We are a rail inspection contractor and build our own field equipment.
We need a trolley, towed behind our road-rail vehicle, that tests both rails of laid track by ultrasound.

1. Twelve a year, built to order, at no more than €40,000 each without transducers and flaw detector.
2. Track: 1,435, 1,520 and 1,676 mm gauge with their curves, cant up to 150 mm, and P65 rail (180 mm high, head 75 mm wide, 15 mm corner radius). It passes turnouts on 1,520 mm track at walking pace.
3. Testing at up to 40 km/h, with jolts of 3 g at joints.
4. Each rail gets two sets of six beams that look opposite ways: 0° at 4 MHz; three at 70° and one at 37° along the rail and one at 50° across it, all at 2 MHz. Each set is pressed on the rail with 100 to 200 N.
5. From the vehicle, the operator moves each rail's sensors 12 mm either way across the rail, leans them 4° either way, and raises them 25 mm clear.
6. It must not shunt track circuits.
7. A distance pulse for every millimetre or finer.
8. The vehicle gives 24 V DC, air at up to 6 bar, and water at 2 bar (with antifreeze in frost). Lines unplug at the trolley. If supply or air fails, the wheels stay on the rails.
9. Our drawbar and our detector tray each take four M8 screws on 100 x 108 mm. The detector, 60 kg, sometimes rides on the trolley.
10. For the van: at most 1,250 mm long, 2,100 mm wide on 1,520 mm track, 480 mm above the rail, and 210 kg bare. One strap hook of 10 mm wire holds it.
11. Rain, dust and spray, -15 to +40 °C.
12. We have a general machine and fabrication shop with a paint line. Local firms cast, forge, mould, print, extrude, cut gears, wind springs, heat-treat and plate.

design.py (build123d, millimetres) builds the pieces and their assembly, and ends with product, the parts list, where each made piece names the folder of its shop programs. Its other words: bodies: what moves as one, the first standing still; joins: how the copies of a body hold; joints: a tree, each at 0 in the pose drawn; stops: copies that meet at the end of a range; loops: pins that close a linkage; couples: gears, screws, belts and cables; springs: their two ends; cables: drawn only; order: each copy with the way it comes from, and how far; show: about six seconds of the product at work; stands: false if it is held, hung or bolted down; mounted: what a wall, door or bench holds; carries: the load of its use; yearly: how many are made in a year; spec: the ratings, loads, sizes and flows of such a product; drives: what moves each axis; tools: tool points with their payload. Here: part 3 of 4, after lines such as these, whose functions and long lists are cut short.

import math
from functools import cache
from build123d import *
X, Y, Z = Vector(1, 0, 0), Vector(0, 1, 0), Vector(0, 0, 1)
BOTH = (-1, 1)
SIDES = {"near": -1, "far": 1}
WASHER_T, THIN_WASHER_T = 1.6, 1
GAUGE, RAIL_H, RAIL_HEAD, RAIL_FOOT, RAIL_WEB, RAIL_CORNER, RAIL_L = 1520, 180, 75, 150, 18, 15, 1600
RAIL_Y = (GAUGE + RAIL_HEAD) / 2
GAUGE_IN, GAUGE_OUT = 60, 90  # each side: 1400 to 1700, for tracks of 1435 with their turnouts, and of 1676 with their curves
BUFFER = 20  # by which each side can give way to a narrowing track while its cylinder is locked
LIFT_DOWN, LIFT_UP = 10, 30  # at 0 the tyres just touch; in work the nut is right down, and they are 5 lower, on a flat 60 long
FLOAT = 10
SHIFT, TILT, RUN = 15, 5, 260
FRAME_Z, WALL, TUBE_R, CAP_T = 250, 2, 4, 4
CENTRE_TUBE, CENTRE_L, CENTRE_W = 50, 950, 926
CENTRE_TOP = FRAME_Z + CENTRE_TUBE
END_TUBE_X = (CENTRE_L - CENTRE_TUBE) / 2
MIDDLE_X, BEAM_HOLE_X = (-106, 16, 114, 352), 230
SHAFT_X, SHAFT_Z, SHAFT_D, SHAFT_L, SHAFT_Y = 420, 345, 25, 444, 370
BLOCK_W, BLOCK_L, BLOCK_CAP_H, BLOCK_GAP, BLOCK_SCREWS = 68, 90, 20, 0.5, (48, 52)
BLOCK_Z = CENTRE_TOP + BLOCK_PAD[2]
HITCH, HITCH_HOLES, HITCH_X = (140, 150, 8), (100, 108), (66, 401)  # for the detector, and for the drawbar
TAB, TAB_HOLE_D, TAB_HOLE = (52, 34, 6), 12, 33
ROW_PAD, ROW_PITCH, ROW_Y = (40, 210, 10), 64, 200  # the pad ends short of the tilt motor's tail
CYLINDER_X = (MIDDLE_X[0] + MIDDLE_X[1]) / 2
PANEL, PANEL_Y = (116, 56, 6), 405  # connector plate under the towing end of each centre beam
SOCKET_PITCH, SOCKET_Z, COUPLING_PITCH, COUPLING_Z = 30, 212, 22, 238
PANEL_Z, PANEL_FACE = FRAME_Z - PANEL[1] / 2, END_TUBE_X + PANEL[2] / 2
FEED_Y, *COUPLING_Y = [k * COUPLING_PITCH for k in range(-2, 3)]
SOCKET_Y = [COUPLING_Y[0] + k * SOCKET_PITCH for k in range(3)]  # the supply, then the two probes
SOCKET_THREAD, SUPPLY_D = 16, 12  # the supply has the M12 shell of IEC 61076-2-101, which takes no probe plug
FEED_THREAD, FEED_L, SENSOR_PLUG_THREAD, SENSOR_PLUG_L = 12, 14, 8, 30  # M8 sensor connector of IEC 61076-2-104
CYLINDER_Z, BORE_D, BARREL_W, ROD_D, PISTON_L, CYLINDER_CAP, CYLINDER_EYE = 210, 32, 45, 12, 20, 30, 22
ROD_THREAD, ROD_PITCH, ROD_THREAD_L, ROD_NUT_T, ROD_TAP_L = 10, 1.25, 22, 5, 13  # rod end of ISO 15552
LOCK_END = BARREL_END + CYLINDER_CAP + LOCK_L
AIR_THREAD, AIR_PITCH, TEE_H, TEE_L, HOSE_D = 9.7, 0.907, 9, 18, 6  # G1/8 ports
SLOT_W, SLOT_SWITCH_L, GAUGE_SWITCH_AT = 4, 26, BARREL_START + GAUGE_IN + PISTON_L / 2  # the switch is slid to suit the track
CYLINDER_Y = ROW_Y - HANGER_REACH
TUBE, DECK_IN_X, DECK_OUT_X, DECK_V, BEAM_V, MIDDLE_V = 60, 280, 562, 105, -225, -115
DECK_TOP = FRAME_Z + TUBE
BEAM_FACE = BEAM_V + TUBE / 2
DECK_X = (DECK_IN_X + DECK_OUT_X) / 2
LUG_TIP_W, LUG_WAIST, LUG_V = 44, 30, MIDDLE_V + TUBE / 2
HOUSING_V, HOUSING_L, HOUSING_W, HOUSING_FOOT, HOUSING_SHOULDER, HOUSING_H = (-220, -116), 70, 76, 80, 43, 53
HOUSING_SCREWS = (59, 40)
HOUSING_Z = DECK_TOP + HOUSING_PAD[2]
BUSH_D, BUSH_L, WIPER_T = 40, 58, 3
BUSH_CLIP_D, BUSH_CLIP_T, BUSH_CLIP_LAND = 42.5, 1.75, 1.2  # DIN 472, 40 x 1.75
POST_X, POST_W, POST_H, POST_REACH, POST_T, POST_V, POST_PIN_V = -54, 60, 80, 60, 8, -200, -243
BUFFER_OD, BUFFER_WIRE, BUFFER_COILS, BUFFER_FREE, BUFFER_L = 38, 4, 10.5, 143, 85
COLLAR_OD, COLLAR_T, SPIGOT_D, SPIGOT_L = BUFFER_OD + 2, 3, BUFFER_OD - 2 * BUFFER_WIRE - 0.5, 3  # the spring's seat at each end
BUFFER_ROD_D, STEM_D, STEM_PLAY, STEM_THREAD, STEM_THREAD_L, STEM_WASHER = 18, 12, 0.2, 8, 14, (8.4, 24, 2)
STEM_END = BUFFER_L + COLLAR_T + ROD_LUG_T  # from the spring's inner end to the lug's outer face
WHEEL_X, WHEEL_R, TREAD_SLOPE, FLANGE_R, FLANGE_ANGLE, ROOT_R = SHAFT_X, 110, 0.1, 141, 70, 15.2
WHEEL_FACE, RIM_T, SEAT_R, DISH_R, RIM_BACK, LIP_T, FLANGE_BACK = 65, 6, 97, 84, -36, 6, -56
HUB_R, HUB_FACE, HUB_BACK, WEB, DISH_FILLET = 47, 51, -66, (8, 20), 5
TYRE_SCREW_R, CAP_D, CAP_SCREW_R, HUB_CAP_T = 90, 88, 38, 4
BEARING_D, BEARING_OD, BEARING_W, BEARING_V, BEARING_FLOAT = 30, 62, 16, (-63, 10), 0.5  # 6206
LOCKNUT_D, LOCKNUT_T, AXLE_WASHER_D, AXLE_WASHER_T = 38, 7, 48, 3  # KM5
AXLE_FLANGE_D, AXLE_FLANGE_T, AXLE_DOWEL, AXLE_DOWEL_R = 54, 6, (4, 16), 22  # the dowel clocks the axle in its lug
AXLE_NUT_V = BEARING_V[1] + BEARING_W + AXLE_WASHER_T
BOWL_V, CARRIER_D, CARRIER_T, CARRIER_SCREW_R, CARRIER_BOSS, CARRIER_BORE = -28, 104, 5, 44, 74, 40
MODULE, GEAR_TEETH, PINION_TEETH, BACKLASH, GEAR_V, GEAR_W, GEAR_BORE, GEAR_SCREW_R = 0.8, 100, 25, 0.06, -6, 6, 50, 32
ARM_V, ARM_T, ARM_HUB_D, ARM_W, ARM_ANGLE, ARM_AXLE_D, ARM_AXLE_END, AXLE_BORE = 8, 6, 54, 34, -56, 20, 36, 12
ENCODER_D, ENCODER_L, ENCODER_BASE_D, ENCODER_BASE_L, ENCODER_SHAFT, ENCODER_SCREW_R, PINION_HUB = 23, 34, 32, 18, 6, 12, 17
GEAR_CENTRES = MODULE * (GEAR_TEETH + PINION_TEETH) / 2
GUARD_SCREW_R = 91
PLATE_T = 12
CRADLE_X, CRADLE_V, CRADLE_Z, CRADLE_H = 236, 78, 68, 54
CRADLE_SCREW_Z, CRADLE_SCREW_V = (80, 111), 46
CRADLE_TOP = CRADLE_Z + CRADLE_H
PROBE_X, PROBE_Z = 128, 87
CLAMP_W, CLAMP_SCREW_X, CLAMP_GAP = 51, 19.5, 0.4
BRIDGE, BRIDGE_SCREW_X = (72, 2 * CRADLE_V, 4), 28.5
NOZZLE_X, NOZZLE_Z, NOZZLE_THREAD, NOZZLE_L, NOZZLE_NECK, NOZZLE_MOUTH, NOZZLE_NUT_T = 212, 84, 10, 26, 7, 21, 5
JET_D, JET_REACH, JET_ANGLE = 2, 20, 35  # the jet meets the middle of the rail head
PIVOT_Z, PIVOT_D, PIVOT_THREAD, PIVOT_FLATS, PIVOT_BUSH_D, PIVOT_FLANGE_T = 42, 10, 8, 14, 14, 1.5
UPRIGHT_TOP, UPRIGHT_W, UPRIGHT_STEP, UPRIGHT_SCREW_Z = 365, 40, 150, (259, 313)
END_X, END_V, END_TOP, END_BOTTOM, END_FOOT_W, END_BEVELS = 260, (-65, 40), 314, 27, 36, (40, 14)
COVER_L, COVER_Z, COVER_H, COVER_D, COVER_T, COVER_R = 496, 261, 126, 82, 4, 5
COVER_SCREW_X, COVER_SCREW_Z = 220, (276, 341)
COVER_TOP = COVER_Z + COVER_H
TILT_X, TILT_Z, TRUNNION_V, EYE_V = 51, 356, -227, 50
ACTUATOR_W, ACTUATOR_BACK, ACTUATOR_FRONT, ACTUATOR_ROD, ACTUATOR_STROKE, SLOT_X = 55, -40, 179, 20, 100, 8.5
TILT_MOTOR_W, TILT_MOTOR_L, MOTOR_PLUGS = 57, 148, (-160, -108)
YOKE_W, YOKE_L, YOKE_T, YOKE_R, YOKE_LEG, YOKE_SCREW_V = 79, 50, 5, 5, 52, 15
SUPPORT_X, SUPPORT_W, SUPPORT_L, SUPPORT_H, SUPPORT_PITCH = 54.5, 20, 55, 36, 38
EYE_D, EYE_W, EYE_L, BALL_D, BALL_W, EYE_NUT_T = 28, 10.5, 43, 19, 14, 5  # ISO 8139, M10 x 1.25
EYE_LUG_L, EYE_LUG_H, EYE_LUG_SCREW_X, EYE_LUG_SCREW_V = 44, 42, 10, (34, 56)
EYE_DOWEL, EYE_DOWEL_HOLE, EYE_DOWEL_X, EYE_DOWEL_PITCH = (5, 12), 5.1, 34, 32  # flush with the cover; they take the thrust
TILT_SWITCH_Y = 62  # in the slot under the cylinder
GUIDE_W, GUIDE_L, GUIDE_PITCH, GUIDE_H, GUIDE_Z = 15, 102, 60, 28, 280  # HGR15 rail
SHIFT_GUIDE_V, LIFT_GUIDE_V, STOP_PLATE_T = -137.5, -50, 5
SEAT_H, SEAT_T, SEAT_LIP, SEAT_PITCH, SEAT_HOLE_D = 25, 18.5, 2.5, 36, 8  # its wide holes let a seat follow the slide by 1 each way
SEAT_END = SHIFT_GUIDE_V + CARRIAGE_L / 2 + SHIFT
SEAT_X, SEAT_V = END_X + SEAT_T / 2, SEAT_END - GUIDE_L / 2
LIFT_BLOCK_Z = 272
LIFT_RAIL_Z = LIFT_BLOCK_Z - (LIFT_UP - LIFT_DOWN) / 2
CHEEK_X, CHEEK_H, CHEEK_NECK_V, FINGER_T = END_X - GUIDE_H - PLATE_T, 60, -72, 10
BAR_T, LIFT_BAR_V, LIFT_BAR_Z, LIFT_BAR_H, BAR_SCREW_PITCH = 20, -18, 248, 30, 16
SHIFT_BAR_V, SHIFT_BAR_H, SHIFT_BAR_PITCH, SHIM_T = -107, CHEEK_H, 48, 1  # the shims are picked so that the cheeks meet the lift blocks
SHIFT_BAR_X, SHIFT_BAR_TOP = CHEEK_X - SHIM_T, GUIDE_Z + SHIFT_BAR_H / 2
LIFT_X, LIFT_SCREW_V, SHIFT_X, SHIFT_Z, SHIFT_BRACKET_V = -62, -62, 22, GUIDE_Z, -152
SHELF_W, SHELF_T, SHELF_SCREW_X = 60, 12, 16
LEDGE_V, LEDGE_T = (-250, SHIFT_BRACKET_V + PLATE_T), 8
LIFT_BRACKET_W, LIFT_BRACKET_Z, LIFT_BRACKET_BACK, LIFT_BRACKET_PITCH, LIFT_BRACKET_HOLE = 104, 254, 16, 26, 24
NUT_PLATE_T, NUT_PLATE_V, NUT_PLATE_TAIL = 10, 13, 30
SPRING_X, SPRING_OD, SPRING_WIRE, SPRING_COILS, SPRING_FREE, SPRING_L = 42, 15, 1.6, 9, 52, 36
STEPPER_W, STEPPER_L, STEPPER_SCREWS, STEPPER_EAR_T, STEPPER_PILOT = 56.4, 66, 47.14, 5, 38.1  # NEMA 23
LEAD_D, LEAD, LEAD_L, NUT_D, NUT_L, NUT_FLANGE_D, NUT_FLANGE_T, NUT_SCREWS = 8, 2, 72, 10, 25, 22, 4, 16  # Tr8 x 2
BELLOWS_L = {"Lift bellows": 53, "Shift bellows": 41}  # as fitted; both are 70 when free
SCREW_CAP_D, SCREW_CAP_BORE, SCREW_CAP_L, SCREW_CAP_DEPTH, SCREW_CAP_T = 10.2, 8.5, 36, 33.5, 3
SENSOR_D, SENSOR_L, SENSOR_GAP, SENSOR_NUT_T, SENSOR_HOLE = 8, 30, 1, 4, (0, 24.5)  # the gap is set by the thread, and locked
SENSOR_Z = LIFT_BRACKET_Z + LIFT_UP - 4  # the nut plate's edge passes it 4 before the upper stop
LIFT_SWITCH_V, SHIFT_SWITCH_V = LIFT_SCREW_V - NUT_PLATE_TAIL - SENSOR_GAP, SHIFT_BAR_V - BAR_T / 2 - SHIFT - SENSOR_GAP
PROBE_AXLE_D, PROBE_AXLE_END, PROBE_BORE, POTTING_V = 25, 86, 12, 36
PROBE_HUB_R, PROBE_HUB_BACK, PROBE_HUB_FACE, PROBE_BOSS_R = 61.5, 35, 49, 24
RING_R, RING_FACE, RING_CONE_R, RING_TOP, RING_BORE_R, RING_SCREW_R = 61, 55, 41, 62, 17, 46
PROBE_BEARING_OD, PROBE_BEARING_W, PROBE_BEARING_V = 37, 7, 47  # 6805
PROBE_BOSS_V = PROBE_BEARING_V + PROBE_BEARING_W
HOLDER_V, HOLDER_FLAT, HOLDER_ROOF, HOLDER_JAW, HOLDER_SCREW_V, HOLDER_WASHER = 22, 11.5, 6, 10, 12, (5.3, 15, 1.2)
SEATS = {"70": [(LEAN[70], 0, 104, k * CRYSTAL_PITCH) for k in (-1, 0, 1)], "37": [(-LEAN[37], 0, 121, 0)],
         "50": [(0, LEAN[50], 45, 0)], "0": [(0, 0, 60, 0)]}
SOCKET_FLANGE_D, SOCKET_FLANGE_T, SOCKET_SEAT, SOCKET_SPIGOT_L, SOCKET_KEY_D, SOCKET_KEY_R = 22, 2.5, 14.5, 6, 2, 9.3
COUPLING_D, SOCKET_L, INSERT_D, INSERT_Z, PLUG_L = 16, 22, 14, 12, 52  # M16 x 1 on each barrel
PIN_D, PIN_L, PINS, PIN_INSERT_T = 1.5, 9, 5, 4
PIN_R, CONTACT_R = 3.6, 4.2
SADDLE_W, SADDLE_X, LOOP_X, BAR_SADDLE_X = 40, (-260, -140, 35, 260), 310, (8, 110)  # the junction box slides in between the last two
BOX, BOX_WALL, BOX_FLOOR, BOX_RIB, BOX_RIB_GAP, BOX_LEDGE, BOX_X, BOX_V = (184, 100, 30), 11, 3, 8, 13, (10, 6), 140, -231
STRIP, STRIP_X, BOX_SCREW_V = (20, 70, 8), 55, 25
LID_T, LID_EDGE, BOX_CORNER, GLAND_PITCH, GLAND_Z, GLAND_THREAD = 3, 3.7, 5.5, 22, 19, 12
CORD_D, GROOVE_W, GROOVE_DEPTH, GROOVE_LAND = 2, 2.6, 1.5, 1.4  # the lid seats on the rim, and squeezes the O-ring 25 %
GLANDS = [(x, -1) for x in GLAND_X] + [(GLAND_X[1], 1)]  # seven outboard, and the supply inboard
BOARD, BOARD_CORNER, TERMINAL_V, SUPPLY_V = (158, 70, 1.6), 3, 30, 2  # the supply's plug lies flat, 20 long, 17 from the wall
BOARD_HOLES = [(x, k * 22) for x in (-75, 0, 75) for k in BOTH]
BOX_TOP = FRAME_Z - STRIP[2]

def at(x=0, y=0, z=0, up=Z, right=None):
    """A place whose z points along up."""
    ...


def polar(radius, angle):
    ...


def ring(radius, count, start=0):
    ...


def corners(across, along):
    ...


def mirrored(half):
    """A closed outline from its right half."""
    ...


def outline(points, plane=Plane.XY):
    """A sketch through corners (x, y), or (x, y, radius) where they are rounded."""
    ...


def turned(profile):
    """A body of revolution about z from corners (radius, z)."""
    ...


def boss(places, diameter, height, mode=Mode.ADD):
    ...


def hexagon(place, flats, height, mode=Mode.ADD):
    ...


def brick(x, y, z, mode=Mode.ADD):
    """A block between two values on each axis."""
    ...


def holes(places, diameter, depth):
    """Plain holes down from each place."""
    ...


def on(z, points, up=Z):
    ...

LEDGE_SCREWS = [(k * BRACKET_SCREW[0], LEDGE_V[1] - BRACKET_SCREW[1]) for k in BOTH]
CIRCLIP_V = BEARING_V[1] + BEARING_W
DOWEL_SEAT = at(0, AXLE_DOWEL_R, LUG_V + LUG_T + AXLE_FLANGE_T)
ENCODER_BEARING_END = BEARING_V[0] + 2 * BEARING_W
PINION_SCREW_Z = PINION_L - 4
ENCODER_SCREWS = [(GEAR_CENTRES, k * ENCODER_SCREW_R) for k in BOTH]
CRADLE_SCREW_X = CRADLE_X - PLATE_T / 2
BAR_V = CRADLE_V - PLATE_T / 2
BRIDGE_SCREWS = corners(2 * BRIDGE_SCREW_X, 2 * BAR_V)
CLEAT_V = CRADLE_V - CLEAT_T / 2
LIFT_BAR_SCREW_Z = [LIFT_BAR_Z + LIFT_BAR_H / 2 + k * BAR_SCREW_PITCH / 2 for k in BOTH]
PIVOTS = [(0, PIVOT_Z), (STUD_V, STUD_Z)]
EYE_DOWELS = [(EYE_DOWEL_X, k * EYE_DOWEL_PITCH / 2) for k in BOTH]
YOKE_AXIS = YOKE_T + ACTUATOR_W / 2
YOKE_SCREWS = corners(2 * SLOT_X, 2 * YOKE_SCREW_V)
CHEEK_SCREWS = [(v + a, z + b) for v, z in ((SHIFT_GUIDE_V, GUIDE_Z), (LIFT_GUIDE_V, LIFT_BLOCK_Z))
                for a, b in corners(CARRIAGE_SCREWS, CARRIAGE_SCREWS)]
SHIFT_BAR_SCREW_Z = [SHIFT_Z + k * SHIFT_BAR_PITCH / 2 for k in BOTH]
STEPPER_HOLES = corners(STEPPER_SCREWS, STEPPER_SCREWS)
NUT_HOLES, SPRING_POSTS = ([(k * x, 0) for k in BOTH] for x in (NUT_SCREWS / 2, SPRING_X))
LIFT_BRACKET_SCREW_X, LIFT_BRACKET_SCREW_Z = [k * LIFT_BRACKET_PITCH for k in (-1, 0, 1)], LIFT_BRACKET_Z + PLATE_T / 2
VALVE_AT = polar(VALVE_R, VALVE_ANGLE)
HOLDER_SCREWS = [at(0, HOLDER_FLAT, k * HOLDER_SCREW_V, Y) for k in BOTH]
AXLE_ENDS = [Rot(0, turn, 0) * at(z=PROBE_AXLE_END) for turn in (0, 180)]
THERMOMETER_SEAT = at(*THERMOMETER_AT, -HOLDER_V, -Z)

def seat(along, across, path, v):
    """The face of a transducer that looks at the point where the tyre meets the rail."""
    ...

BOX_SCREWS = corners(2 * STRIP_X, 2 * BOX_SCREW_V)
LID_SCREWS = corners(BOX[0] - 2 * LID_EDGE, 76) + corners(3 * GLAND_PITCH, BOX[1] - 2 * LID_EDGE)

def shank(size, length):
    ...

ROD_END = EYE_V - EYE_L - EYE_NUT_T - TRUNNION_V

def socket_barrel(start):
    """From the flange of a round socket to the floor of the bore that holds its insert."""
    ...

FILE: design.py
def make_axle_socket():
    """Round flanged socket with a key pin."""
    spigot, flange = SOCKET_SEAT / 2 - 0.1, SOCKET_FLANGE_D / 2
    with BuildPart() as part:
        turned([(0, -SOCKET_SPIGOT_L), (spigot - 0.5, -SOCKET_SPIGOT_L), (spigot, 0.5 - SOCKET_SPIGOT_L), (spigot, 0), (flange, 0),
                (flange, SOCKET_FLANGE_T), *socket_barrel(SOCKET_FLANGE_T)])
        boss([at(0, -SOCKET_KEY_R, 0, -Z)], SOCKET_KEY_D, SOCKET_KEY_D)
    return part.part


def make_socket_insert():
    with BuildPart() as part:
        boss([at(z=INSERT_Z)], INSERT_D, PIN_L)
        holes(on(INSERT_Z + PIN_L, [(0, 0), *ring(CONTACT_R, 6)]), 2, 6)
    return part.part


PIN_SEATS = on(INSERT_Z + 1, ring(PIN_R, PINS))


def make_pin_insert():
    with BuildPart() as part:
        boss([at(z=INSERT_Z)], INSERT_D, PIN_INSERT_T)
        boss(PIN_SEATS, PIN_D, PIN_INSERT_T, Mode.SUBTRACT)
    return part.part


def make_socket_pin():
    with BuildPart() as part:
        turned([(0, 0), (PIN_D / 2, 0), (PIN_D / 2, PIN_L - 1, 0.5), (0, PIN_L - 1)])
    return part.part


def make_supply_socket():
    """M12 panel connector with four pins and a key, on an M16 x 1.5 shank. Its insert is"""
    r = SUPPLY_D / 2
    with BuildPart() as part:
        turned([(0, -8), (SOCKET_THREAD / 2, -8), (SOCKET_THREAD / 2, 0), (r, 0), (r, 16.5), (r - 0.5, 17), (r - 1.7, 17), (r - 1.7, 8),
                (0, 8)])
        hexagon(at(), 19, 4)
        boss(on(8, ring(2.5, 4, 45)), 1, 6)
        brick((-0.7, 0.7), (r - 2.7, r - 1), (8, 16))
    return part.part


def make_probe_plug():
    """Screwed onto a socket, whose origin it shares; its tail clamps the cable."""
    with BuildPart() as part:
        turned([(COUPLING_D / 2, 11), (11, 11), (11, 26, 1), (9, 26), (9, PLUG_L - 8), (6, PLUG_L), (HOSE_D / 2 + 0.05, PLUG_L),
                (HOSE_D / 2 + 0.05, PLUG_L - 14), (0, PLUG_L - 14), (0, SOCKET_L), (COUPLING_D / 2, SOCKET_L)])
    return part.part


def make_gland(thread):
    r, height = thread / 2, 22
    with BuildPart() as part:
        turned([(r - 2.5, -8), (r, -8), (r, 5.5), (r + 2.3, 5.5), (r + 2.3, height - 5), (r - 0.2, height), (r - 2.5, height)])
        hexagon(at(), thread + 3, 3.5)
        holes([at(z=height)], thread - 5, height + 8)
    return part.part


def make_saddle(width):
    with BuildPart() as part:
        extrude(outline(mirrored([(width / 2 - 3, 8.5, 1), (width / 2 - 3, 0), (width / 2, 0), (width / 2, 10.5, 2)]), Plane.XZ), 6,
                both=True)
    return part.part


def make_air_tee():
    """Swivel tee, G1/8, for 6 mm tube; its mouths point along x. With a ball inside, it is a shuttle valve"""
    with BuildPart() as part:
        boss([at(z=-6)], AIR_THREAD, 6)
        hexagon(at(), 13, 3)
        boss([at()], 11, TEE_H + 5.5)
        boss([at(-TEE_L, 0, TEE_H, X)], 10.5, 2 * TEE_L)
        holes([at(TEE_L, 0, TEE_H, X)], HOSE_D + 0.1, 2 * TEE_L)
        holes([at(z=-6, up=-Z)], 5, TEE_H + 6)
    return part.part


def make_sensor_socket():
    """Panel feed-through, with an M8 socket behind the plate and M8 pins in front."""
    with BuildPart() as part:
        turned([(0, 6 - FEED_L), (SENSOR_PLUG_THREAD / 2, 6 - FEED_L), (SENSOR_PLUG_THREAD / 2, -FEED_L), (FEED_THREAD / 2, -FEED_L),
                (FEED_THREAD / 2, 0), (4, 0), (4, 13), (3, 13), (3, 6), (0, 6)])
        hexagon(at(), 14, 4)
    return part.part


def make_sensor_plug():
    """Slim enough to pass through the encoder's axle; its lead leaves toward +z."""
    with BuildPart() as part:
        turned([*shank(SENSOR_PLUG_THREAD, 5.5), (SENSOR_PLUG_THREAD / 2, 0), (5, 0), (5, SENSOR_PLUG_L - 10), (3.5, SENSOR_PLUG_L),
                (2.05, SENSOR_PLUG_L), (2.05, SENSOR_PLUG_L - 8), (0, SENSOR_PLUG_L - 8)])
    return part.part


def make_coupling():
    """Push-in bulkhead coupling for 6 mm tube."""
    with BuildPart() as part:
        turned([(0, -14), (NOZZLE_THREAD / 2, -14), (NOZZLE_THREAD / 2, 0), (6, 0), (6, 16), (0, 16)])
        hexagon(at(), 14, 6)
        holes([at(z=16)], HOSE_D + 0.1, 30)
    return part.part

def make_nozzle():
    """Screwed through the inner bar from behind, turned until its slanted jet wets the rail, and locked by a nut."""
    down, outward = polar(1, JET_ANGLE)
    with BuildPart() as part:
        turned([(0, -NOZZLE_L), (3, -NOZZLE_L), (4, 1 - NOZZLE_L), (4, -PLATE_T), (NOZZLE_THREAD / 2, -PLATE_T),
                (NOZZLE_THREAD / 2, NOZZLE_NECK), (6, NOZZLE_NECK), (6, NOZZLE_MOUTH), (0, NOZZLE_MOUTH)])
        hexagon(at(z=NOZZLE_NECK), 14, 5)
        holes([at(z=NOZZLE_MOUTH)], HOSE_D + 0.1, 10)
        holes([at(z=NOZZLE_MOUTH)], 5, NOZZLE_MOUTH + JET_REACH + 3)
        boss([at(z=-JET_REACH, up=Vector(0, -down, -outward))], JET_D, 8, Mode.SUBTRACT)
    return part.part


# ======== Where each copy sits, what it moves with, and the order of assembly
PLACES, BODIES, JOINS, ORDER = {}, {"track": []}, [], []
JOINTS, STOPS, COUPLES, LOOPS, SPRINGS, DRIVES, TOOLS = [], [], [], [], [], [], []
ROLLING = {}  # degrees that the rail turns each wheel and probe for a millimetre of travel
TROLLEY = Pos(0, 0, RAIL_H)


def put(piece, body, frame, places):
    """Books copies of a piece, and gives their names."""
    first = len(PLACES.setdefault(piece, [])) + 1
    PLACES[piece] += [frame * place for place in places]
    names = [f"{piece}-{first + k}" for k in range(len(places))]
    BODIES.setdefault(body, []).extend(names)
    return names


def point(frame, x=0, y=0, z=0):
    return [round(c, 3) for c in (frame * Pos(x, y, z)).position]


def heading(frame, way):
    return [round(c, 6) for c in (frame * Pos(way)).position - frame.position]


def step(names, frame=TROLLEY, way=Z, travel=60):
    return {"put": names, "from": heading(frame, way), "travel": travel}


def own_way(names, way=Z, travel=60):
    """One step for each direction in which these copies go in along an axis of their own."""
    ways = {}
    for name in names:
        piece, _, number = name.rpartition("-")
        ways.setdefault(tuple(heading(PLACES[piece][int(number) - 1], way)), []).append(name)
    return [{"put": some, "from": list(way), "travel": travel} for way, some in ways.items()]


def group(name, steps):
    ORDER.append({"group": name, "steps": steps})
    return ["@" + name]


def join(how, some, others):
    JOINS.extend([a, b, how] for a in some for b in others)


def pair(how, some, others):
    JOINS.extend([a, b, how] for a, b in zip(some, others))


def joint(name, kind, parent, child, frame, spot, axis, **more):
    JOINTS.append({"name": name, "type": kind, "on": parent, "moves": child, "at": point(frame, *spot), "axis": heading(frame, axis),
                   **more})


def stop(name, value, first, second):
    STOPS.append({"joint": name, "at": value, "between": [first, second]})


def fit_centre_frame():
    """MIG welded in a jig; then the shafts and the connectors."""
    add = lambda piece, *places: put(piece, "centre frame", TROLLEY, places)
    z, beam_y, ends = FRAME_Z + CENTRE_TUBE / 2, (CENTRE_W - CENTRE_TUBE) / 2, [(e, s) for s in BOTH for e in BOTH]
    beams = add("Centre beam", *[at(0, s * beam_y, z) for s in BOTH])
    tubes = add("Cross tube", *[at(x, 0, z, Z, Y) for x in (-END_TUBE_X, *MIDDLE_X, END_TUBE_X)])
    caps = add("Centre cap", *[at(e * CENTRE_L / 2, s * beam_y, z, e * X) for e, s in ends])
    pads = add("Block pad", *[at(e * (SHAFT_X - 3), s * (SHAFT_Y + BLOCK_L / 2 - 2), CENTRE_TOP) for e, s in ends])
    blocks = add("Shaft block", *[at(e * SHAFT_X, s * (SHAFT_Y + BLOCK_L / 2), BLOCK_Z) for e, s in ends])
    rows = add("Row pad", *[at(x, s * ROW_Y, CENTRE_TOP) for s in BOTH for x in MIDDLE_X[:2]])
    hitch = add("Hitch plate", *[at(x, 0, CENTRE_TOP) for x in HITCH_X])
    tab = add("Tab", at(CENTRE_TUBE / 2 - END_TUBE_X, 0, CENTRE_TOP - TUBE_R / 2 - TAB[1], -Y, X))
    panel = add("Connector plate", *[at(END_TUBE_X - s * PANEL[2] / 2, s * PANEL_Y, PANEL_Z, s * X, s * Y) for s in BOTH])
    join("weld", tubes, beams)
    pair("weld", caps + pads + blocks + rows, [b for b in beams for _ in BOTH] * 2 + pads + tubes[1:3] * 2)
    pair("weld", pads, [tubes[0], tubes[-1]] * 2)
    join("weld", hitch[:1], tubes[2:4])
    join("weld", hitch[1:], tubes[4:])
    join("weld", tab, tubes[:1])
    join("weld", panel, tubes[-1:])
    pair("weld", panel, beams)
    weldment = group("centre weldment", [step(beams[:1]), step(tubes, way=Y), step(beams[1:], way=Y), *own_way(caps),
                                         step(pads + rows + hitch),
                                         step(blocks), step(tab, way=X), step(panel, way=-Z)])
    shafts = add("Guide shaft", *[at(e * SHAFT_X, s * SHAFT_Y, SHAFT_Z, s * Y) for e, s in ends])
    tops = [at(e * SHAFT_X, s * (SHAFT_Y + BLOCK_L / 2), SHAFT_Z + BLOCK_GAP) for e, s in ends]
    clamps = add("Shaft cap", *tops)
    screws = add("Shaft cap screw", *[top * place for top in tops for place in on(BLOCK_CAP_H - 6, corners(*BLOCK_SCREWS))])
    pair("clamp", shafts * 2, blocks + clamps)
    port = lambda y, z: [at(PANEL_FACE, s * (PANEL_Y + y), z, X) for s in BOTH]
    sockets = fit_sockets("centre frame", TROLLEY, [place for y in SOCKET_Y[1:] for place in port(y, SOCKET_Z)])
    couplings = add("Coupling", *[place for y in COUPLING_Y for place in port(y, COUPLING_Z)])
    couplings += add("Supply socket", *port(SOCKET_Y[0], SOCKET_Z))
    plugs = []
    for kind, level in (("Sensor", COUPLING_Z), ("Switch", SOCKET_Z)):
        couplings += add(f"{kind} socket", *port(FEED_Y, level))
        plugs += add(f"{kind} plug", *[feed * at(z=-FEED_L, up=-Z) for feed in port(FEED_Y, level)])
    saddles = add("Cable saddle", *[at(x, s * beam_y, FRAME_Z, -Z, Y) for s in BOTH for x in SADDLE_X])
    pair("glue", saddles, [beam for beam in beams for _ in SADDLE_X])
    return [step(weldment), step(shafts), step(clamps), step(screws), *sockets, *own_way(couplings + saddles), *own_way(plugs)]


def fit_sockets(body, frame, places, piece="Socket"):
    shells, inserts = put(piece, body, frame, places), put("Socket insert", body, frame, places)
    pair("press", inserts, shells)
    return [step([a, b], frame * place) for a, b, place in zip(shells, inserts, places)]


def fit_axle_sockets(body, frame):
    """Each is soldered to its leads, pushed straight into its end of a probe axle, and held there by a union nut."""
    add = lambda piece, *places: put(piece, body, frame, places)
    outer, inner = AXLE_ENDS
    shell, insert = add("Outer socket", outer), add("Pin insert", outer)
    pins = add("Socket pin", *[outer * place for place in PIN_SEATS])
    join("press", shell + pins, insert)
    return [step(shell + insert + pins, frame * outer), *fit_sockets(body, frame, [inner], "Inner socket"),
            *own_way(add("Union nut", *AXLE_ENDS))]


def fit_side_frame(side, frame):
    """MIG welded in a jig. Its x is that of the trolley on the far side, and reversed on the near side."""
    s, z = SIDES[side], FRAME_Z + TUBE / 2
    add = lambda piece, *places: put(piece, f"{side} frame", frame, places)
    front_v = DECK_V - TUBE / 2
    beam = add("Side beam", at(0, BEAM_V, z))
    sides = add("Deck side", *[at(e * x, (BEAM_FACE + DECK_V - TUBE) / 2, z, Z, Y) for e in BOTH
                               for x in (DECK_IN_X + TUBE / 2, DECK_OUT_X - TUBE / 2)])
    middles = add("Deck middle", *[at(e * DECK_X, MIDDLE_V, z) for e in BOTH])
    fronts = add("Deck front", *[at(e * DECK_X, front_v, z) for e in BOTH])
    caps = add("Deck cap", *[at(e * x, v, z, e * way * X) for e in BOTH
                             for x, v, way in ((DECK_OUT_X, BEAM_V, 1), (DECK_OUT_X, front_v, 1), (DECK_IN_X, front_v, -1))])
    lugs = add("Wheel lug", *[at(e * WHEEL_X, LUG_V, WHEEL_R, Y, -X) for e in BOTH])
    pads = add("Housing pad", *[at(e * SHAFT_X, v, DECK_TOP) for e in BOTH for v in HOUSING_V])
    seats = add("Seat ledge", *[at(e * END_X, SEAT_V, GUIDE_Z - SEAT_H / 2, Z, e * X) for e in BOTH])
    bracket = add("Upright bracket", at(s * POST_X, POST_V, DECK_TOP + POST_H, -Z))
    risers = add("Riser", *[at(s * TILT_X + k * SUPPORT_X, TRUNNION_V, DECK_TOP) for k in BOTH])
    under = (add("Rod lug", at(s * CYLINDER_X, BEAM_FACE, FRAME_Z, -Z)) + add("Ledge", at(s * SHIFT_X, 0, FRAME_Z - LEDGE_T))
             + add("Box strip", *[at(s * BOX_X + k * STRIP_X, BOX_V, BOX_TOP) for k in BOTH]))
    join("weld", sides + bracket + risers + under, beam)
    for k in (0, 1):
        join("weld", sides[2 * k:2 * k + 2], [middles[k], fronts[k]])
        pair("weld", [*caps[3 * k:3 * k + 3], lugs[k], *pads[2 * k:2 * k + 2], seats[k]],
             [*beam, fronts[k], fronts[k], middles[k], *beam, middles[k], sides[2 * k]])
    weldment = group(f"{side} weldment", [step(beam), step(sides, frame, Y), step(middles), step(fronts, frame, Y), *own_way(caps),
                                          step(lugs, frame, -Z, 220),
                                          step(pads + bracket + risers), *own_way(seats, -X), step(under, way=-Z)])
    saddles = add("Cable saddle", *[at(e * LOOP_X, BEAM_V, FRAME_Z, -Z) for e in BOTH])
    join("glue", saddles, beam)
    steps, housings = [step(weldment), *own_way(saddles)], []
    for e, v in [(e, v) for e in BOTH for v in HOUSING_V]:
        base = at(e * SHAFT_X, v, HOUSING_Z, Z, -e * X)
        axis = SHAFT_Z - HOUSING_Z
        housings += add("Bearing housing", base)
        inside = lambda depth: [base * at(0, k * (HOUSING_L / 2 - BUSH_CLIP_LAND - depth), axis, -k * Y, k * X) for k in BOTH]
        unit = (housings[-1:] + add("Ball bushing", inside(BUSH_CLIP_T + WIPER_T)[0]) + add("Wiper", *inside(BUSH_CLIP_T))
                + add("Housing clip", *inside(0)) + add("Grease nipple", base * at(HOUSING_W / 2, 0, axis, X)))
        join("press", unit[-1:], unit[:1])  # a drive-in nipple
        steps += [step(unit), step(add("Housing screw", *[base * place for place in on(HOUSING_SHOULDER, corners(*HOUSING_SCREWS))]))]
    pin = at(s * POST_X, POST_PIN_V, DECK_TOP + POST_H)
    steps += [step(add("Bracket pin", pin)), step(add("Bracket nut", pin * at(z=-POST_T, up=-Z)), way=-Z, travel=16)]
    joint(f"{side} gauge", "slide", "centre frame", f"{side} piston", frame, (s * CYLINDER_X, CYLINDER_Y + LOCK_END - RAIL_Y, CYLINDER_Z),
          Y, range=[-GAUGE_IN, GAUGE_OUT], after={f"{side} buffer": 0})
    joint(f"{side} buffer", "slide", f"{side} piston", f"{side} frame", frame, (SHAFT_X, HOUSING_V[0], SHAFT_Z), Y, range=[-BUFFER, 0])
    return steps, beam[0], under[0]


def rail_screws(rails):
    return [rail * at(k * GUIDE_PITCH / 2, 0, GUIDE_W - 5.3) for rail in rails for k in BOTH]


def fit_wheel(name, side, frame, encoder):
    """A running wheel: the bearings are pressed in by their outer rings, the axle is slid through them and bolted to its lug.

    z runs outward along the axle."""
    fixed = lambda piece, *places: put(piece, f"{side} frame", frame, places)
    turning = lambda piece, *places: put(piece, name, frame, places)
    out, back = (lambda names, travel=140: step(names, frame, Z, travel)), (lambda names, travel=60: step(names, frame, -Z, travel))
    clock = Rot(0, 0, 48 if encoder else 72)
    hub, body = (turning(piece, clock) for piece in (("Encoder hub", "Encoder wheel body") if encoder else ("Wheel hub", "Wheel body")))
    tyre = turning("Wheel tyre", clock)
    seats = [at(z=v) for v in ((BEARING_V[0], BEARING_V[0] + BEARING_W) if encoder else BEARING_V)]
    inner, outer = fixed("Wheel bearing inner", *seats), turning("Wheel bearing outer", *seats)
    axle, dowel = fixed("Encoder axle" if encoder else "Stub axle", at()), fixed("Axle dowel", DOWEL_SEAT * at(z=-AXLE_DOWEL[1]))
    join("press", dowel, axle)
    join("press", outer + body, hub)
    join("press", tyre, body)
    spindle = group(f"{name} spindle", [out(axle), back(dowel)])
    inserts = turning("Tyre insert", *[clock * place for place in on(RIM_BACK, ring(TYRE_SCREW_R, 6), -Z)])
    steps = [out(hub), out(body), back(inserts), back(tyre, 120),
             back(turning("Tyre screw", *[clock * place for place in on(RIM_BACK - LIP_T, ring(TYRE_SCREW_R, 6), -Z)]))]
    if encoder:
        gear = turning("Ring gear", clock * at(z=GEAR_V))
        steps += [out([inner[0], outer[0]]), out([inner[1], outer[1]]), out(turning("Gear carrier", clock)),
                  out(turning("Carrier screw", *[clock * place for place in on(BOWL_V + CARRIER_T, ring(CARRIER_SCREW_R, 6, 30))])),
                  out(gear), out(turning("Gear screw", *[clock * place for place in on(GEAR_V + GEAR_W, ring(GEAR_SCREW_R, 4, 45))])),
                  out(turning("Blanking screw", *[clock * place for place in on(WHEEL_FACE, ring(GUARD_SCREW_R, 6, 30))])),
                  back(spindle, 120), out(fixed("Arm sleeve", at(z=ENCODER_BEARING_END)))]
        arm = Rot(0, 0, ARM_ANGLE)
        face = arm * at(GEAR_CENTRES, 0, ARM_V + ARM_T)
        mesh = face * Rot(0, 0, (48 - ARM_ANGLE) * -GEAR_TEETH / PINION_TEETH)
        unit = fixed("Encoder", face) + put("Encoder shaft", "encoder shaft", frame, [mesh])
        hub = mesh * at(z=GEAR_V - ARM_V - ARM_T)
        pinion = put("Pinion", "encoder shaft", frame, [hub])
        grub = put("Pinion screw", "encoder shaft", frame, [hub * at(ENCODER_SHAFT / 2 - 0.51 + 6, 0, PINION_SCREW_Z, X)])
        head = group("encoder arm", [out(fixed("Encoder arm", arm * at(z=ARM_V))), out(unit),
                                     back(fixed("Encoder screw", *[arm * place for place in on(ARM_V, ENCODER_SCREWS, -Z)])), back(pinion),
                                     *own_way(grub, travel=10)])
        steps += [out(head), out(fixed("Arm nut", at(z=ARM_V + ARM_T)))]
        joint("encoder", "hinge", f"{side} frame", "encoder shaft", frame * face, (0, 0, 0), Z)
        COUPLES.append({"follows": "encoder", "drive": name, "ratio": -GEAR_TEETH / PINION_TEETH, "between": pinion + gear})
    else:
        steps += [out([inner[1], outer[1]]), out(turning("Circlip", at(z=CIRCLIP_V))),
                  back(fixed("Bearing spacer", at(z=BEARING_V[0] + BEARING_W)), 90), back([inner[0], outer[0]]), back(spindle, 120),
                  out(fixed("Bearing washer", at(z=CIRCLIP_V))), out(fixed("Locknut", at(z=AXLE_NUT_V))),
                  out(turning("Hub cap", clock * at(z=HUB_FACE))),
                  out(turning("Hub cap screw", *[clock * place for place in on(HUB_FACE + HUB_CAP_T, ring(CAP_SCREW_R, 3))]))]
    joint(name, "hinge", f"{side} frame", name, frame, (0, 0, BEARING_V[0]), Z)
    ROLLING[name] = SIDES[side] * math.degrees(1 / WHEEL_R)
    return [out(group(name, steps), 40), back(fixed("Axle washer", at(z=LUG_V, up=-Z))),
            back(fixed("Locknut", at(z=LUG_V - AXLE_WASHER_T, up=-Z)))]


def fit_probe(name, side, frame, reverse):
    """A wheel probe, built on its axle; it is then filled with glycol and water, and bled with its axle upright.

    z runs outward, y up. The second probe of a rail is reversed, so that every slanted beam has its opposite."""
    probe = frame * Rot(0, 180 * reverse, 0)
    fixed = lambda piece, *places: put(piece, f"{side} cradle", probe, places)
    turning = lambda piece, *places: put(piece, name, probe, places)
    axle, holder, tyre = fixed("Probe axle", at()), fixed("Transducer holder", at()), turning("Probe tyre", at())
    crystals = {angle: fixed(f"Transducer {angle} deg", *[seat(*s) for s in seats]) for angle, seats in SEATS.items()}
    thermometer = fixed("Thermometer", THERMOMETER_SEAT)
    join("glue", sum(crystals.values(), thermometer), holder)  # potted in their seats
    array = group(f"{name} holder", [step(holder), *own_way(sum(crystals.values(), []), -Z, 16), *own_way(thermometer)])
    steps = [step(axle), step(array, probe, X),
             *own_way(fixed("Holder washer", *[place * Pos(0, 0, HOLDER_ROOF) for place in HOLDER_SCREWS])),
             *own_way(fixed("Holder screw", *[place * Pos(0, 0, HOLDER_ROOF + HOLDER_WASHER[2]) for place in HOLDER_SCREWS]))]
    closing = []
    for end, valve in ((at(), "Bleed valve"), (Rot(0, 180, 0), "Fill valve")):
        hub, seal = turning("Probe hub", end), turning("Shaft seal", end * at(z=PROBE_HUB_BACK + 1))
        bearing = end * at(z=PROBE_BEARING_V)
        inner, outer = fixed("Probe bearing inner", bearing), turning("Probe bearing outer", bearing)
        pair("press", seal + outer + inner, hub * 2 + axle)
        way = probe * end
        steps.append(step(group(f"{name} {hub[0]}", [step(hub), step(seal, way, -Z), step(inner + outer, way),
                                                     step(turning(valve, end * at(*VALVE_AT, PROBE_HUB_FACE)), way)]), way))
        closing += [step(turning("Clamp ring", end), way),
                    step(turning("Ring screw", *[end * place for place in on(RING_FACE, ring(RING_SCREW_R, 6, 30))]), way),
                    step(fixed("Probe spacer", end * at(z=PROBE_BOSS_V)), way)]
    steps += [{"put": tyre, "in_place": "opened"},  # its beads are worked over the hubs, as a tyre's are over its rim
              *closing, *fit_axle_sockets(f"{side} cradle", frame)]
    joint(name, "hinge", f"{side} cradle", name, frame, (0, 0, PROBE_BEARING_V), Z)
    ROLLING[name] = SIDES[side] * math.degrees(1 / PROBE_Z)
    return group(name, steps), axle


def fit_cradle(side, frame):
    """Side bars, end bars and uprights, with both probes clamped in."""
    add = lambda piece, *places: put(piece, f"{side} cradle", frame, places)
    ends = add("End bar", *[at(e * CRADLE_SCREW_X, 0, 0, X) for e in BOTH])
    bars = add("Inner bar", at(0, -BAR_V, 0, -Y)) + add("Outer bar", at(0, BAR_V, 0, -Y))
    steps = [step(ends), step(bars[:1], frame, -Y), step(bars[1:], frame, Y),
             *own_way(add("Side bar screw", *[at(e * CRADLE_SCREW_X, k * CRADLE_V, z, k * Y) for k in BOTH for e in BOTH
                                              for z in CRADLE_SCREW_Z])),
             step(add("Bridge plate", at(z=CRADLE_TOP))), step(add("Bridge screw", *on(CRADLE_TOP + BRIDGE[2], BRIDGE_SCREWS)))]
    for e in BOTH:
        jet = at(e * NOZZLE_X, -CRADLE_V, NOZZLE_Z, -Y)
        nozzle = add("Nozzle", jet)
        steps.append(step(group(f"{side} {nozzle[0]}", [step(nozzle), *own_way(add("Nozzle nut", jet), -Z)]), frame, -Y))
        probe, axle = fit_probe(f"{side} probe {1 + (e * SIDES[side] > 0)}", side, frame * at(e * PROBE_X, 0, PROBE_Z, Y, -X), e < 0)
        clamps = add("Axle clamp", *[at(e * PROBE_X, k * BAR_V, PROBE_Z, -Y) for k in BOTH])
        join("clamp", axle, clamps + bars)
        screws = add("Clamp screw", *[at(e * PROBE_X + j * CLAMP_SCREW_X, k * BAR_V, CRADLE_Z, -Z) for k in BOTH for j in BOTH])
        steps += [step(probe, way=-Z, travel=120), step(clamps, way=-Z), step(screws, way=-Z),
                  *own_way(add("Probe plug", at(e * PROBE_X, -PROBE_AXLE_END, PROBE_Z, -Y)))]
    face = CRADLE_X + PLATE_T
    uprights = add("Upright", *[at(e * (CRADLE_X + PLATE_T / 2), 0, 0, X) for e in BOTH])
    bushes = add("Pivot bush", *[at(e * face, 0, PIVOT_Z, e * X) for e in BOTH])
    pair("press", bushes, uprights)
    cleats = add("Cover cleat", *[at(e * CRADLE_X, CLEAT_V, 0, e * Y, -e * X) for e in BOTH])
    steps += [*[step([upright], frame, e * X) for e, upright in zip(BOTH, uprights)], *own_way(bushes), step(cleats, frame, Y),
              *own_way(add("Upright screw", *[at(e * face, k * CRADLE_SCREW_V, z, e * X) for e in BOTH for k in BOTH
                                              for z in CRADLE_SCREW_Z],
                           *[at(e * face, CLEAT_V, z, e * X) for e in BOTH for z in UPRIGHT_SCREW_Z]))]
    joint(f"{side} tilt", "hinge", f"{side} lift", f"{side} cradle", frame, (face, 0, PIVOT_Z), X, range=[-TILT, TILT])
    TOOLS.append({"on": bars[1], "at": point(frame), "payload_kg": 3})  # the fluid in two tyres
    return group(f"{side} cradle", steps)


def fit_screw_drive(name, side, frame, motor_at, nut_at, nut_body, hand, rated, speed):
    """A stepper motor with its lead screw; then, from the screw's free end, its nut, the cap and their screws."""
    motor, screw = put("Stepper", f"{side} slide", frame, [motor_at]), put("Lead screw", f"{name} screw", frame, [motor_at])
    cap_at = nut_at * at(z=NUT_FLANGE_T)
    nut, cap = put("Lead nut", nut_body, frame, [nut_at]), put("Screw cap", nut_body, frame, [cap_at])
    nut_screws = put("Nut screw", nut_body, frame, [cap_at * place for place in on(SCREW_CAP_T, NUT_HOLES)])
    joint(f"{name} screw", "hinge", f"{side} slide", f"{name} screw", frame * motor_at, (0, 0, 0), Z)
    COUPLES.append({"follows": f"{name} screw", "drive": name, "ratio": hand * 360 / LEAD, "between": screw + nut, "unit": True})
    # The screw locks itself, and at an efficiency of 0.32 gives 1000 N for each N m: 0.89 at rest, 0.65 at 150 rpm, 0.4 at 300 rpm
    DRIVES.append({"joint": name, "by": motor + screw, "rated": rated, "peak": 890, "speed": speed, "brake": False})
    return motor + screw, [*own_way(nut, travel=45), *own_way(cap, travel=25), *own_way(nut_screws, travel=20)]


def fit_bellows(piece, side, frame, lip_at, holder, lip_body):
    """Pushed into the motor's seat in holder, before the motor. Its rubber folds are squeezed end to end, and press with a few newtons."""
    bellows = put(piece, f"{side} slide", frame, [lip_at])
    join("press", bellows, holder)
    SPRINGS.append({"copy": bellows[0], "from": [f"{side} slide", point(frame * lip_at, z=BELLOWS_L[piece])],
                    "to": [f"{side} {lip_body}", point(frame * lip_at)]})
    return own_way(bellows)


def fit_lift_bar(side, frame):
    """The lift bar with its bracket, which two springs hold down on the nut plate."""
    s = SIDES[side]
    lift, nut = [lambda piece, *places, body=body: put(piece, f"{side} {body}", frame, places) for body in ("lift", "lift nut")]
    base = at(s * LIFT_X, LIFT_SCREW_V, LIFT_BRACKET_Z)
    bar, bracket = lift("Lift bar", at(0, LIFT_BAR_V, 0, -s * Y, s * X)), lift("Lift bracket", base)
    carrier, posts = nut("Nut plate", base * at(z=-NUT_PLATE_T)), nut("Spring post", *[base * place for place in on(0, SPRING_POSTS)])
    seats = [base * place for place in on(PLATE_T, SPRING_POSTS)]
    springs = lift("Lift spring", *seats)
    SPRINGS.extend({"copy": spring, "from": [f"{side} lift", point(frame * place)],
                    "to": [f"{side} lift nut", point(frame * place, z=SPRING_L)]} for spring, place in zip(springs, seats))
    screws = lift("Lift bracket screw", *[at(s * LIFT_X + x, LIFT_BAR_V + BAR_T / 2, LIFT_BRACKET_SCREW_Z, Y)
                                          for x in LIFT_BRACKET_SCREW_X])
    joint(f"{side} lift", "slide", f"{side} slide", f"{side} lift nut", frame * base, (0, 0, -NUT_PLATE_T), Z, range=[-LIFT_DOWN, LIFT_UP],
          after={f"{side} float": 0})
    joint(f"{side} float", "slide", f"{side} lift nut", f"{side} lift", frame * base, (SPRING_X, 0, PLATE_T / 2), Z, range=[0, FLOAT])
    stop(f"{side} float", 0, bracket[0], carrier[0])
    stop(f"{side} float", FLOAT, bracket[0], posts[0])
    return group(f"{side} lift bar", [step(bar), step(bracket, frame, -Y), *own_way(screws), step(carrier, way=-Z), step(springs),
                                      step(posts)]), bar[0]


def fit_shift_guide(side, frame, e):
    """A shift rail in its seat, with its block and the stop plate."""
    fixed = lambda piece, *places: put(piece, f"{side} frame", frame, places)
    rail, end = at(e * END_X, SEAT_V, GUIDE_Z, -e * X), at(e * SEAT_X, SEAT_END, GUIDE_Z, Y, e * -Z)
    block, stopper = put("Guide block", f"{side} slide", frame, [Pos(0, SHIFT_GUIDE_V - SEAT_V) * rail]), fixed("Stop plate", end)
    if e < 0:
        stop(f"{side} shift", SHIFT, block[0], stopper[0])
    return group(f"{side} shift guide {e + 2}", [
        step(fixed("Rail seat", rail)), *own_way(fixed("Guide rail", rail)), *own_way(fixed("Rail screw", *rail_screws([rail]))),
        step(block, frame, Y, 90), *own_way(stopper), *own_way(fixed("Stop plate screw", end * Pos(0, 0, STOP_PLATE_T)))])


def fit_cross_slide(side, frame):
    """The shift bar between its cheeks, with the shift drive and guides and both home switches."""
    s = SIDES[side]
    fixed, slide = [lambda piece, *places, body=body: put(piece, f"{side} {body}", frame, places) for body in ("frame", "slide")]
    bar = slide("Shift bar", at(0, SHIFT_BAR_V, 0, -s * Y, s * X))
    cheeks = slide("Cheek", *[at(e * (CHEEK_X + PLATE_T / 2), 0, 0, X) for e in BOTH])
    ties = slide("Small saddle", at(s * BAR_SADDLE_X[0], SHIFT_BAR_V, SHIFT_BAR_TOP, Z, Y),
                 at(s * BAR_SADDLE_X[1], SHIFT_BAR_V, SHIFT_BAR_TOP - SHIFT_BAR_H, -Z))
    join("glue", ties, bar)
    motor, bracket = at(s * SHIFT_X, SHIFT_BAR_V + BAR_T / 2, SHIFT_Z, Y, -X), at(s * SHIFT_X, SHIFT_BRACKET_V + PLATE_T, SHIFT_Z, -Y)
    unit, nut = fit_screw_drive(f"{side} shift", side, frame, motor, bracket * at(z=PLATE_T), f"{side} frame", hand=1, rated=650, speed=5)
    joint(f"{side} shift", "slide", f"{side} frame", f"{side} slide", frame, (END_X, SHIFT_GUIDE_V, GUIDE_Z), Y, range=[-SHIFT, SHIFT])
    return group(f"{side} cross slide", [
        step(bar), *own_way(ties), *own_way(slide("Bar shim", *[at(e * SHIFT_BAR_X, SHIFT_BAR_V, SHIFT_Z, e * X) for e in BOTH])),
        *[step([cheek], frame, e * X) for e, cheek in zip(BOTH, cheeks)],
        *own_way(slide("Bar screw", *[at(e * (CHEEK_X + PLATE_T), SHIFT_BAR_V, z, e * X) for e in BOTH for z in SHIFT_BAR_SCREW_Z])),
        *[step(fit_shift_guide(side, frame, e), frame, e * X) for e in BOTH],
        *own_way(slide("Guide block screw", *[at(e * CHEEK_X, v, z, -e * X) for v, z in CHEEK_SCREWS[:4] for e in BOTH]), travel=20),
        *fit_bellows("Shift bellows", side, frame, bracket * at(up=-Z), bar, "frame"), step(unit, frame, Y, 90),
        *own_way(slide("Shift motor screw", *[motor * place for place in on(STEPPER_EAR_T, STEPPER_HOLES)]), travel=80),
        step(fixed("Nut bracket", bracket), frame, -Y), *nut,
        *own_way(slide("End switch", at(s * LIFT_X, LIFT_SWITCH_V, SENSOR_Z, Y))
                 + fixed("End switch", at(s * SHIFT_X, SHIFT_SWITCH_V, SHIFT_Z + SENSOR_HOLE[1], Y)), -Z),
        *own_way(slide("Switch nut", at(s * LIFT_X, SHIFT_BAR_V - BAR_T / 2, SENSOR_Z, -Y))
                 + fixed("Switch nut", bracket * at(*SENSOR_HOLE, PLATE_T)))]), cheeks[0]

def fit_carrier(side, frame):
    """The cradle between its end plates, on the cross slide; lowered into the bay as one, until the rail seats lie on their ledges."""
    s = SIDES[side]
    fixed, slide, lift = [lambda piece, *places, body=body: put(piece, f"{side} {body}", frame, places)
                          for body in ("frame", "slide", "lift")]
    steps = [step(fit_cradle(side, frame))]
    (lift_bar, bar), (cross_slide, cheek) = fit_lift_bar(side, frame), fit_cross_slide(side, frame)
    steps.append(step(lift_bar, frame, -Y, 100))
    for e in BOTH:
        rail = at(e * END_X, LIFT_GUIDE_V, LIFT_RAIL_Z, -e * X, Z)
        end = group(f"{side} end plate {e + 2}", [step(lift("End plate", at(e * (END_X + PLATE_T / 2), 0, 0, X))),
                                                  *own_way(lift("Pivot pin", *[at(e * END_X, v, z, -e * X) for v, z in PIVOTS])),
                                                  *own_way(lift("Guide rail", rail)),
                                                  *own_way(lift("Rail screw", *rail_screws([rail]))),
                                                  step(slide("Guide block", Pos(0, 0, LIFT_BLOCK_Z - LIFT_RAIL_Z) * rail), travel=80)])
        steps += [step(end, frame, e * X), *own_way(lift("Bar screw", *[at(e * (END_X + PLATE_T), LIFT_BAR_V, z, e * X)
                                                                        for z in LIFT_BAR_SCREW_Z]))]
    motor = at(s * LIFT_X, LIFT_SCREW_V, SHIFT_BAR_TOP)
    unit, nut = fit_screw_drive(f"{side} lift", side, frame, motor, at(s * LIFT_X, LIFT_SCREW_V, LIFT_BRACKET_Z - NUT_PLATE_T, -Z),
                                f"{side} lift nut", hand=-1, rated=400, speed=10)
    shelf = slide("Motor shelf", motor * at(z=-SHELF_T))
    hoist = group(f"{side} lift motor", [
        step(shelf), *fit_bellows("Lift bellows", side, frame, at(s * LIFT_X, LIFT_SCREW_V, LIFT_BRACKET_Z), shelf, "lift nut"),
        step(unit, travel=90),
        step(slide("Lift motor screw", *[motor * place for place in on(STEPPER_EAR_T, STEPPER_HOLES)]), travel=80)])
    steps += [step(cross_slide, frame, -Y, 80),
              *own_way(slide("Guide block screw", *[at(e * CHEEK_X, v, z, -e * X) for v, z in CHEEK_SCREWS[4:] for e in BOTH]), travel=20),
              step(hoist, travel=90),
              step(slide("Shelf screw", *[at(s * LIFT_X + k * SHELF_SCREW_X, SHIFT_BAR_V, SHIFT_BAR_TOP) for k in BOTH])), *nut]
    for end in (-LIFT_DOWN, LIFT_UP):
        stop(f"{side} lift", end, bar, cheek)
    seats = [at(e * SEAT_X, SEAT_V + k * SEAT_PITCH / 2, GUIDE_Z + SEAT_H / 2) for e in BOTH for k in BOTH]
    return [step(group(f"{side} carrier", steps), travel=380), step(fixed("Seat washer", *seats)),
            step(fixed("Seat screw", *[place * at(z=WASHER_T) for place in seats])),
            *own_way(fixed("Ledge screw", *[at(s * SHIFT_X + x, v, FRAME_Z - LEDGE_T, -Z) for x, v in LEDGE_SCREWS]), travel=20)], cheek


def fit_tilt_drive(side, frame):
    """The electric cylinder in its yoke, and the cover that its rod pushes on."""
    s, name = SIDES[side], f"{side} tilt"
    fixed, case, rod, cradle = [lambda piece, *places, body=body: put(piece, f"{side} {body}", frame, places)
                                for body in ("frame", "tilt case", "tilt rod", "cradle")]
    centre, eye = at(s * TILT_X, TRUNNION_V, TILT_Z, s * Z, s * X), at(s * TILT_X, EYE_V, TILT_Z, X, -Z)
    back = at(s * TILT_X, TRUNNION_V, TILT_Z + YOKE_AXIS, -Z)
    yoke, pins = case("Yoke", back), case("Trunnion", *[at(s * TILT_X + k * YOKE_W / 2, TRUNNION_V, TILT_Z, k * X) for k in BOTH])
    join("weld", pins, yoke)  # TIG, from the inside
    cylinder, piston = case("Tilt cylinder", centre), rod("Tilt rod", centre)
    plugs = case("Motor plug", centre * at(TILT_MOTOR_W / 2 + 6, MOTOR_PLUGS[0], 0, X))
    switch = case("Tilt switch", at(s * (TILT_X + SLOT_X), TRUNNION_V + TILT_SWITCH_Y, TILT_Z - ACTUATOR_W / 2 + SLOT_W, -Z, -X))
    supports = fixed("Trunnion support", *[at(s * TILT_X + k * SUPPORT_X, TRUNNION_V, TILT_Z, X) for k in BOTH])
    bushes = fixed("Trunnion bush", *[at(s * TILT_X + k * (SUPPORT_X - SUPPORT_W / 2), TRUNNION_V, TILT_Z, -k * X) for k in BOTH])
    pair("press", bushes, supports)
    steps = [step(cylinder + piston + plugs + switch), step(group(f"{side} yoke", [step(yoke), *own_way(pins)])),
             step(case("Yoke screw", *[back * place for place in on(0, YOKE_SCREWS, -Z)])),
             *own_way(rod("Eye nut", at(s * TILT_X, TRUNNION_V + ROD_END, TILT_Z, Y))),
             step(rod("Rod eye", eye) + cradle("Eye ball", eye), frame, Y)]
    for k, support, bush in zip(BOTH, supports, bushes):
        steps.append(step(group(f"{side} {support}", [step([support]), *own_way([bush])]), frame, k * X))
    drive = group(f"{name} drive", steps)
    screws = fixed("Support screw", *[at(s * TILT_X + x, TRUNNION_V + v, TILT_Z + SUPPORT_H / 2 - 6)
                                      for x, v in corners(2 * SUPPORT_X, SUPPORT_PITCH)])
    lug = cradle("Eye lug", at(0, EYE_V, COVER_TOP - COVER_T, Z, s * X))
    dowels = cradle("Eye dowel", *[at(s * x, EYE_V + v, COVER_TOP - EYE_DOWEL[1]) for x, v in EYE_DOWELS])
    join("press", dowels, lug)
    lid = group(f"{side} cover", [step(cradle(f"{side.title()} cover", at(0, CRADLE_V + COVER_T, COVER_Z, -Y))), step(lug, way=-Z),
                                  step(dowels),
                                  step(cradle("Eye lug screw", *[at(s * EYE_LUG_SCREW_X, v, COVER_TOP) for v in EYE_LUG_SCREW_V]))])
    face = [at(e * COVER_SCREW_X, CRADLE_V + COVER_T, z, Y) for e in BOTH for z in COVER_SCREW_Z]
    joint(f"{name} swing", "hinge", f"{side} frame", f"{side} tilt case", frame, (s * TILT_X + SUPPORT_X, TRUNNION_V, TILT_Z), X,
          range=[-4, 9])
    joint(f"{name} stroke", "slide", f"{side} tilt case", f"{side} tilt rod", frame, (s * TILT_X, TRUNNION_V + ACTUATOR_FRONT, TILT_Z), Y,
          range=[-ACTUATOR_STROKE / 2, ACTUATOR_STROKE / 2])
    LOOPS.append({"between": [f"{side} tilt rod", f"{side} cradle"], "type": "ball", "at": point(frame * eye), "axis": [1, 0, 0]})
    # 650 N on a lever of 314 mm, which the shift drive is rated for too.
    # The cylinder stands on the side frame, so the controller also runs it to follow shift and lift
    DRIVES.append({"joint": name, "by": cylinder + piston, "rated": 200, "peak": 280, "speed": 5, "brake": True})
    return [step(drive), step(screws), step(lid, frame, Y, 100), *own_way(cradle("Cover washer", *face)),
            *own_way(cradle("Cover screw", *[place * at(z=WASHER_T) for place in face])),
            {"put": cradle("Eye screw", at(s * (TILT_X + BALL_W / 2), EYE_V, TILT_Z, s * X)),
             "path": [[40, 0, 0], [0, -s * 70, 0], [0, 0, 60]]}]


def box_place(side):
    return at(SIDES[side] * BOX_X, BOX_V, BOX_TOP, -Z)


def fit_junction_box(side, frame):
    frame = frame * box_place(side)
    add = lambda piece, *places: put(piece, f"{side} frame", frame, places)
    shelf, lid = BOX_FLOOR + BOX_LEDGE[1], BOX[2]
    ports = [at(x, k * BOX[1] / 2, GLAND_Z, k * Y) for x, k in GLANDS]
    box = group(f"{side} box", [step(add("Junction box", at())), *own_way(add("Box gland", *ports))])
    return [step(names, frame) for names in (box, add("Sealing washer", *on(BOX_FLOOR, BOX_SCREWS)),
                                             add("Box screw", *on(BOX_FLOOR + THIN_WASHER_T, BOX_SCREWS)), add("Drive board", at(z=shelf)),
                                             add("Board screw", *on(shelf + BOARD[2], BOARD_HOLES)),
                                             add("Lid seal", at(z=lid - GROOVE_DEPTH + CORD_D / 2)),
                                             add("Box lid", at(z=lid)), add("Lid screw", *on(lid + LID_T, LID_SCREWS)))]


def fit_buffer(side, frame, lug):
    """About the spring's inner end, z outward. Gives the steps for the bush, for what goes on the piston rod, and for the stop."""
    fixed, moving = [lambda piece, *places, body=body: put(piece, f"{side} {body}", frame, places) for body in ("frame", "piston")]
    bush, rod = fixed("Buffer bush", at(z=BUFFER_L, up=-Z)), moving("Buffer rod", at())
    spring, washer = moving("Buffer spring", at()), moving("Buffer washer", at(z=STEM_END))
    join("press", bush, [lug])
    SPRINGS.append({"copy": spring[0], "from": [f"{side} piston", point(frame)], "to": [f"{side} frame", point(frame, z=BUFFER_L)]})
    stop(f"{side} buffer", 0, washer[0], lug)
    stop(f"{side} buffer", -BUFFER, rod[0], bush[0])
    on_rod = moving("Rod nut", at(z=-COLLAR_T - ROD_NUT_T)), moving("Buffer collar", at()), rod, spring
    return (step(bush, frame, -Z), [step(names, frame, travel=120) for names in on_rod],
            [step(names, frame, travel=20) for names in (washer, moving("Buffer nut", at(z=STEM_END + STEM_WASHER[2])))])
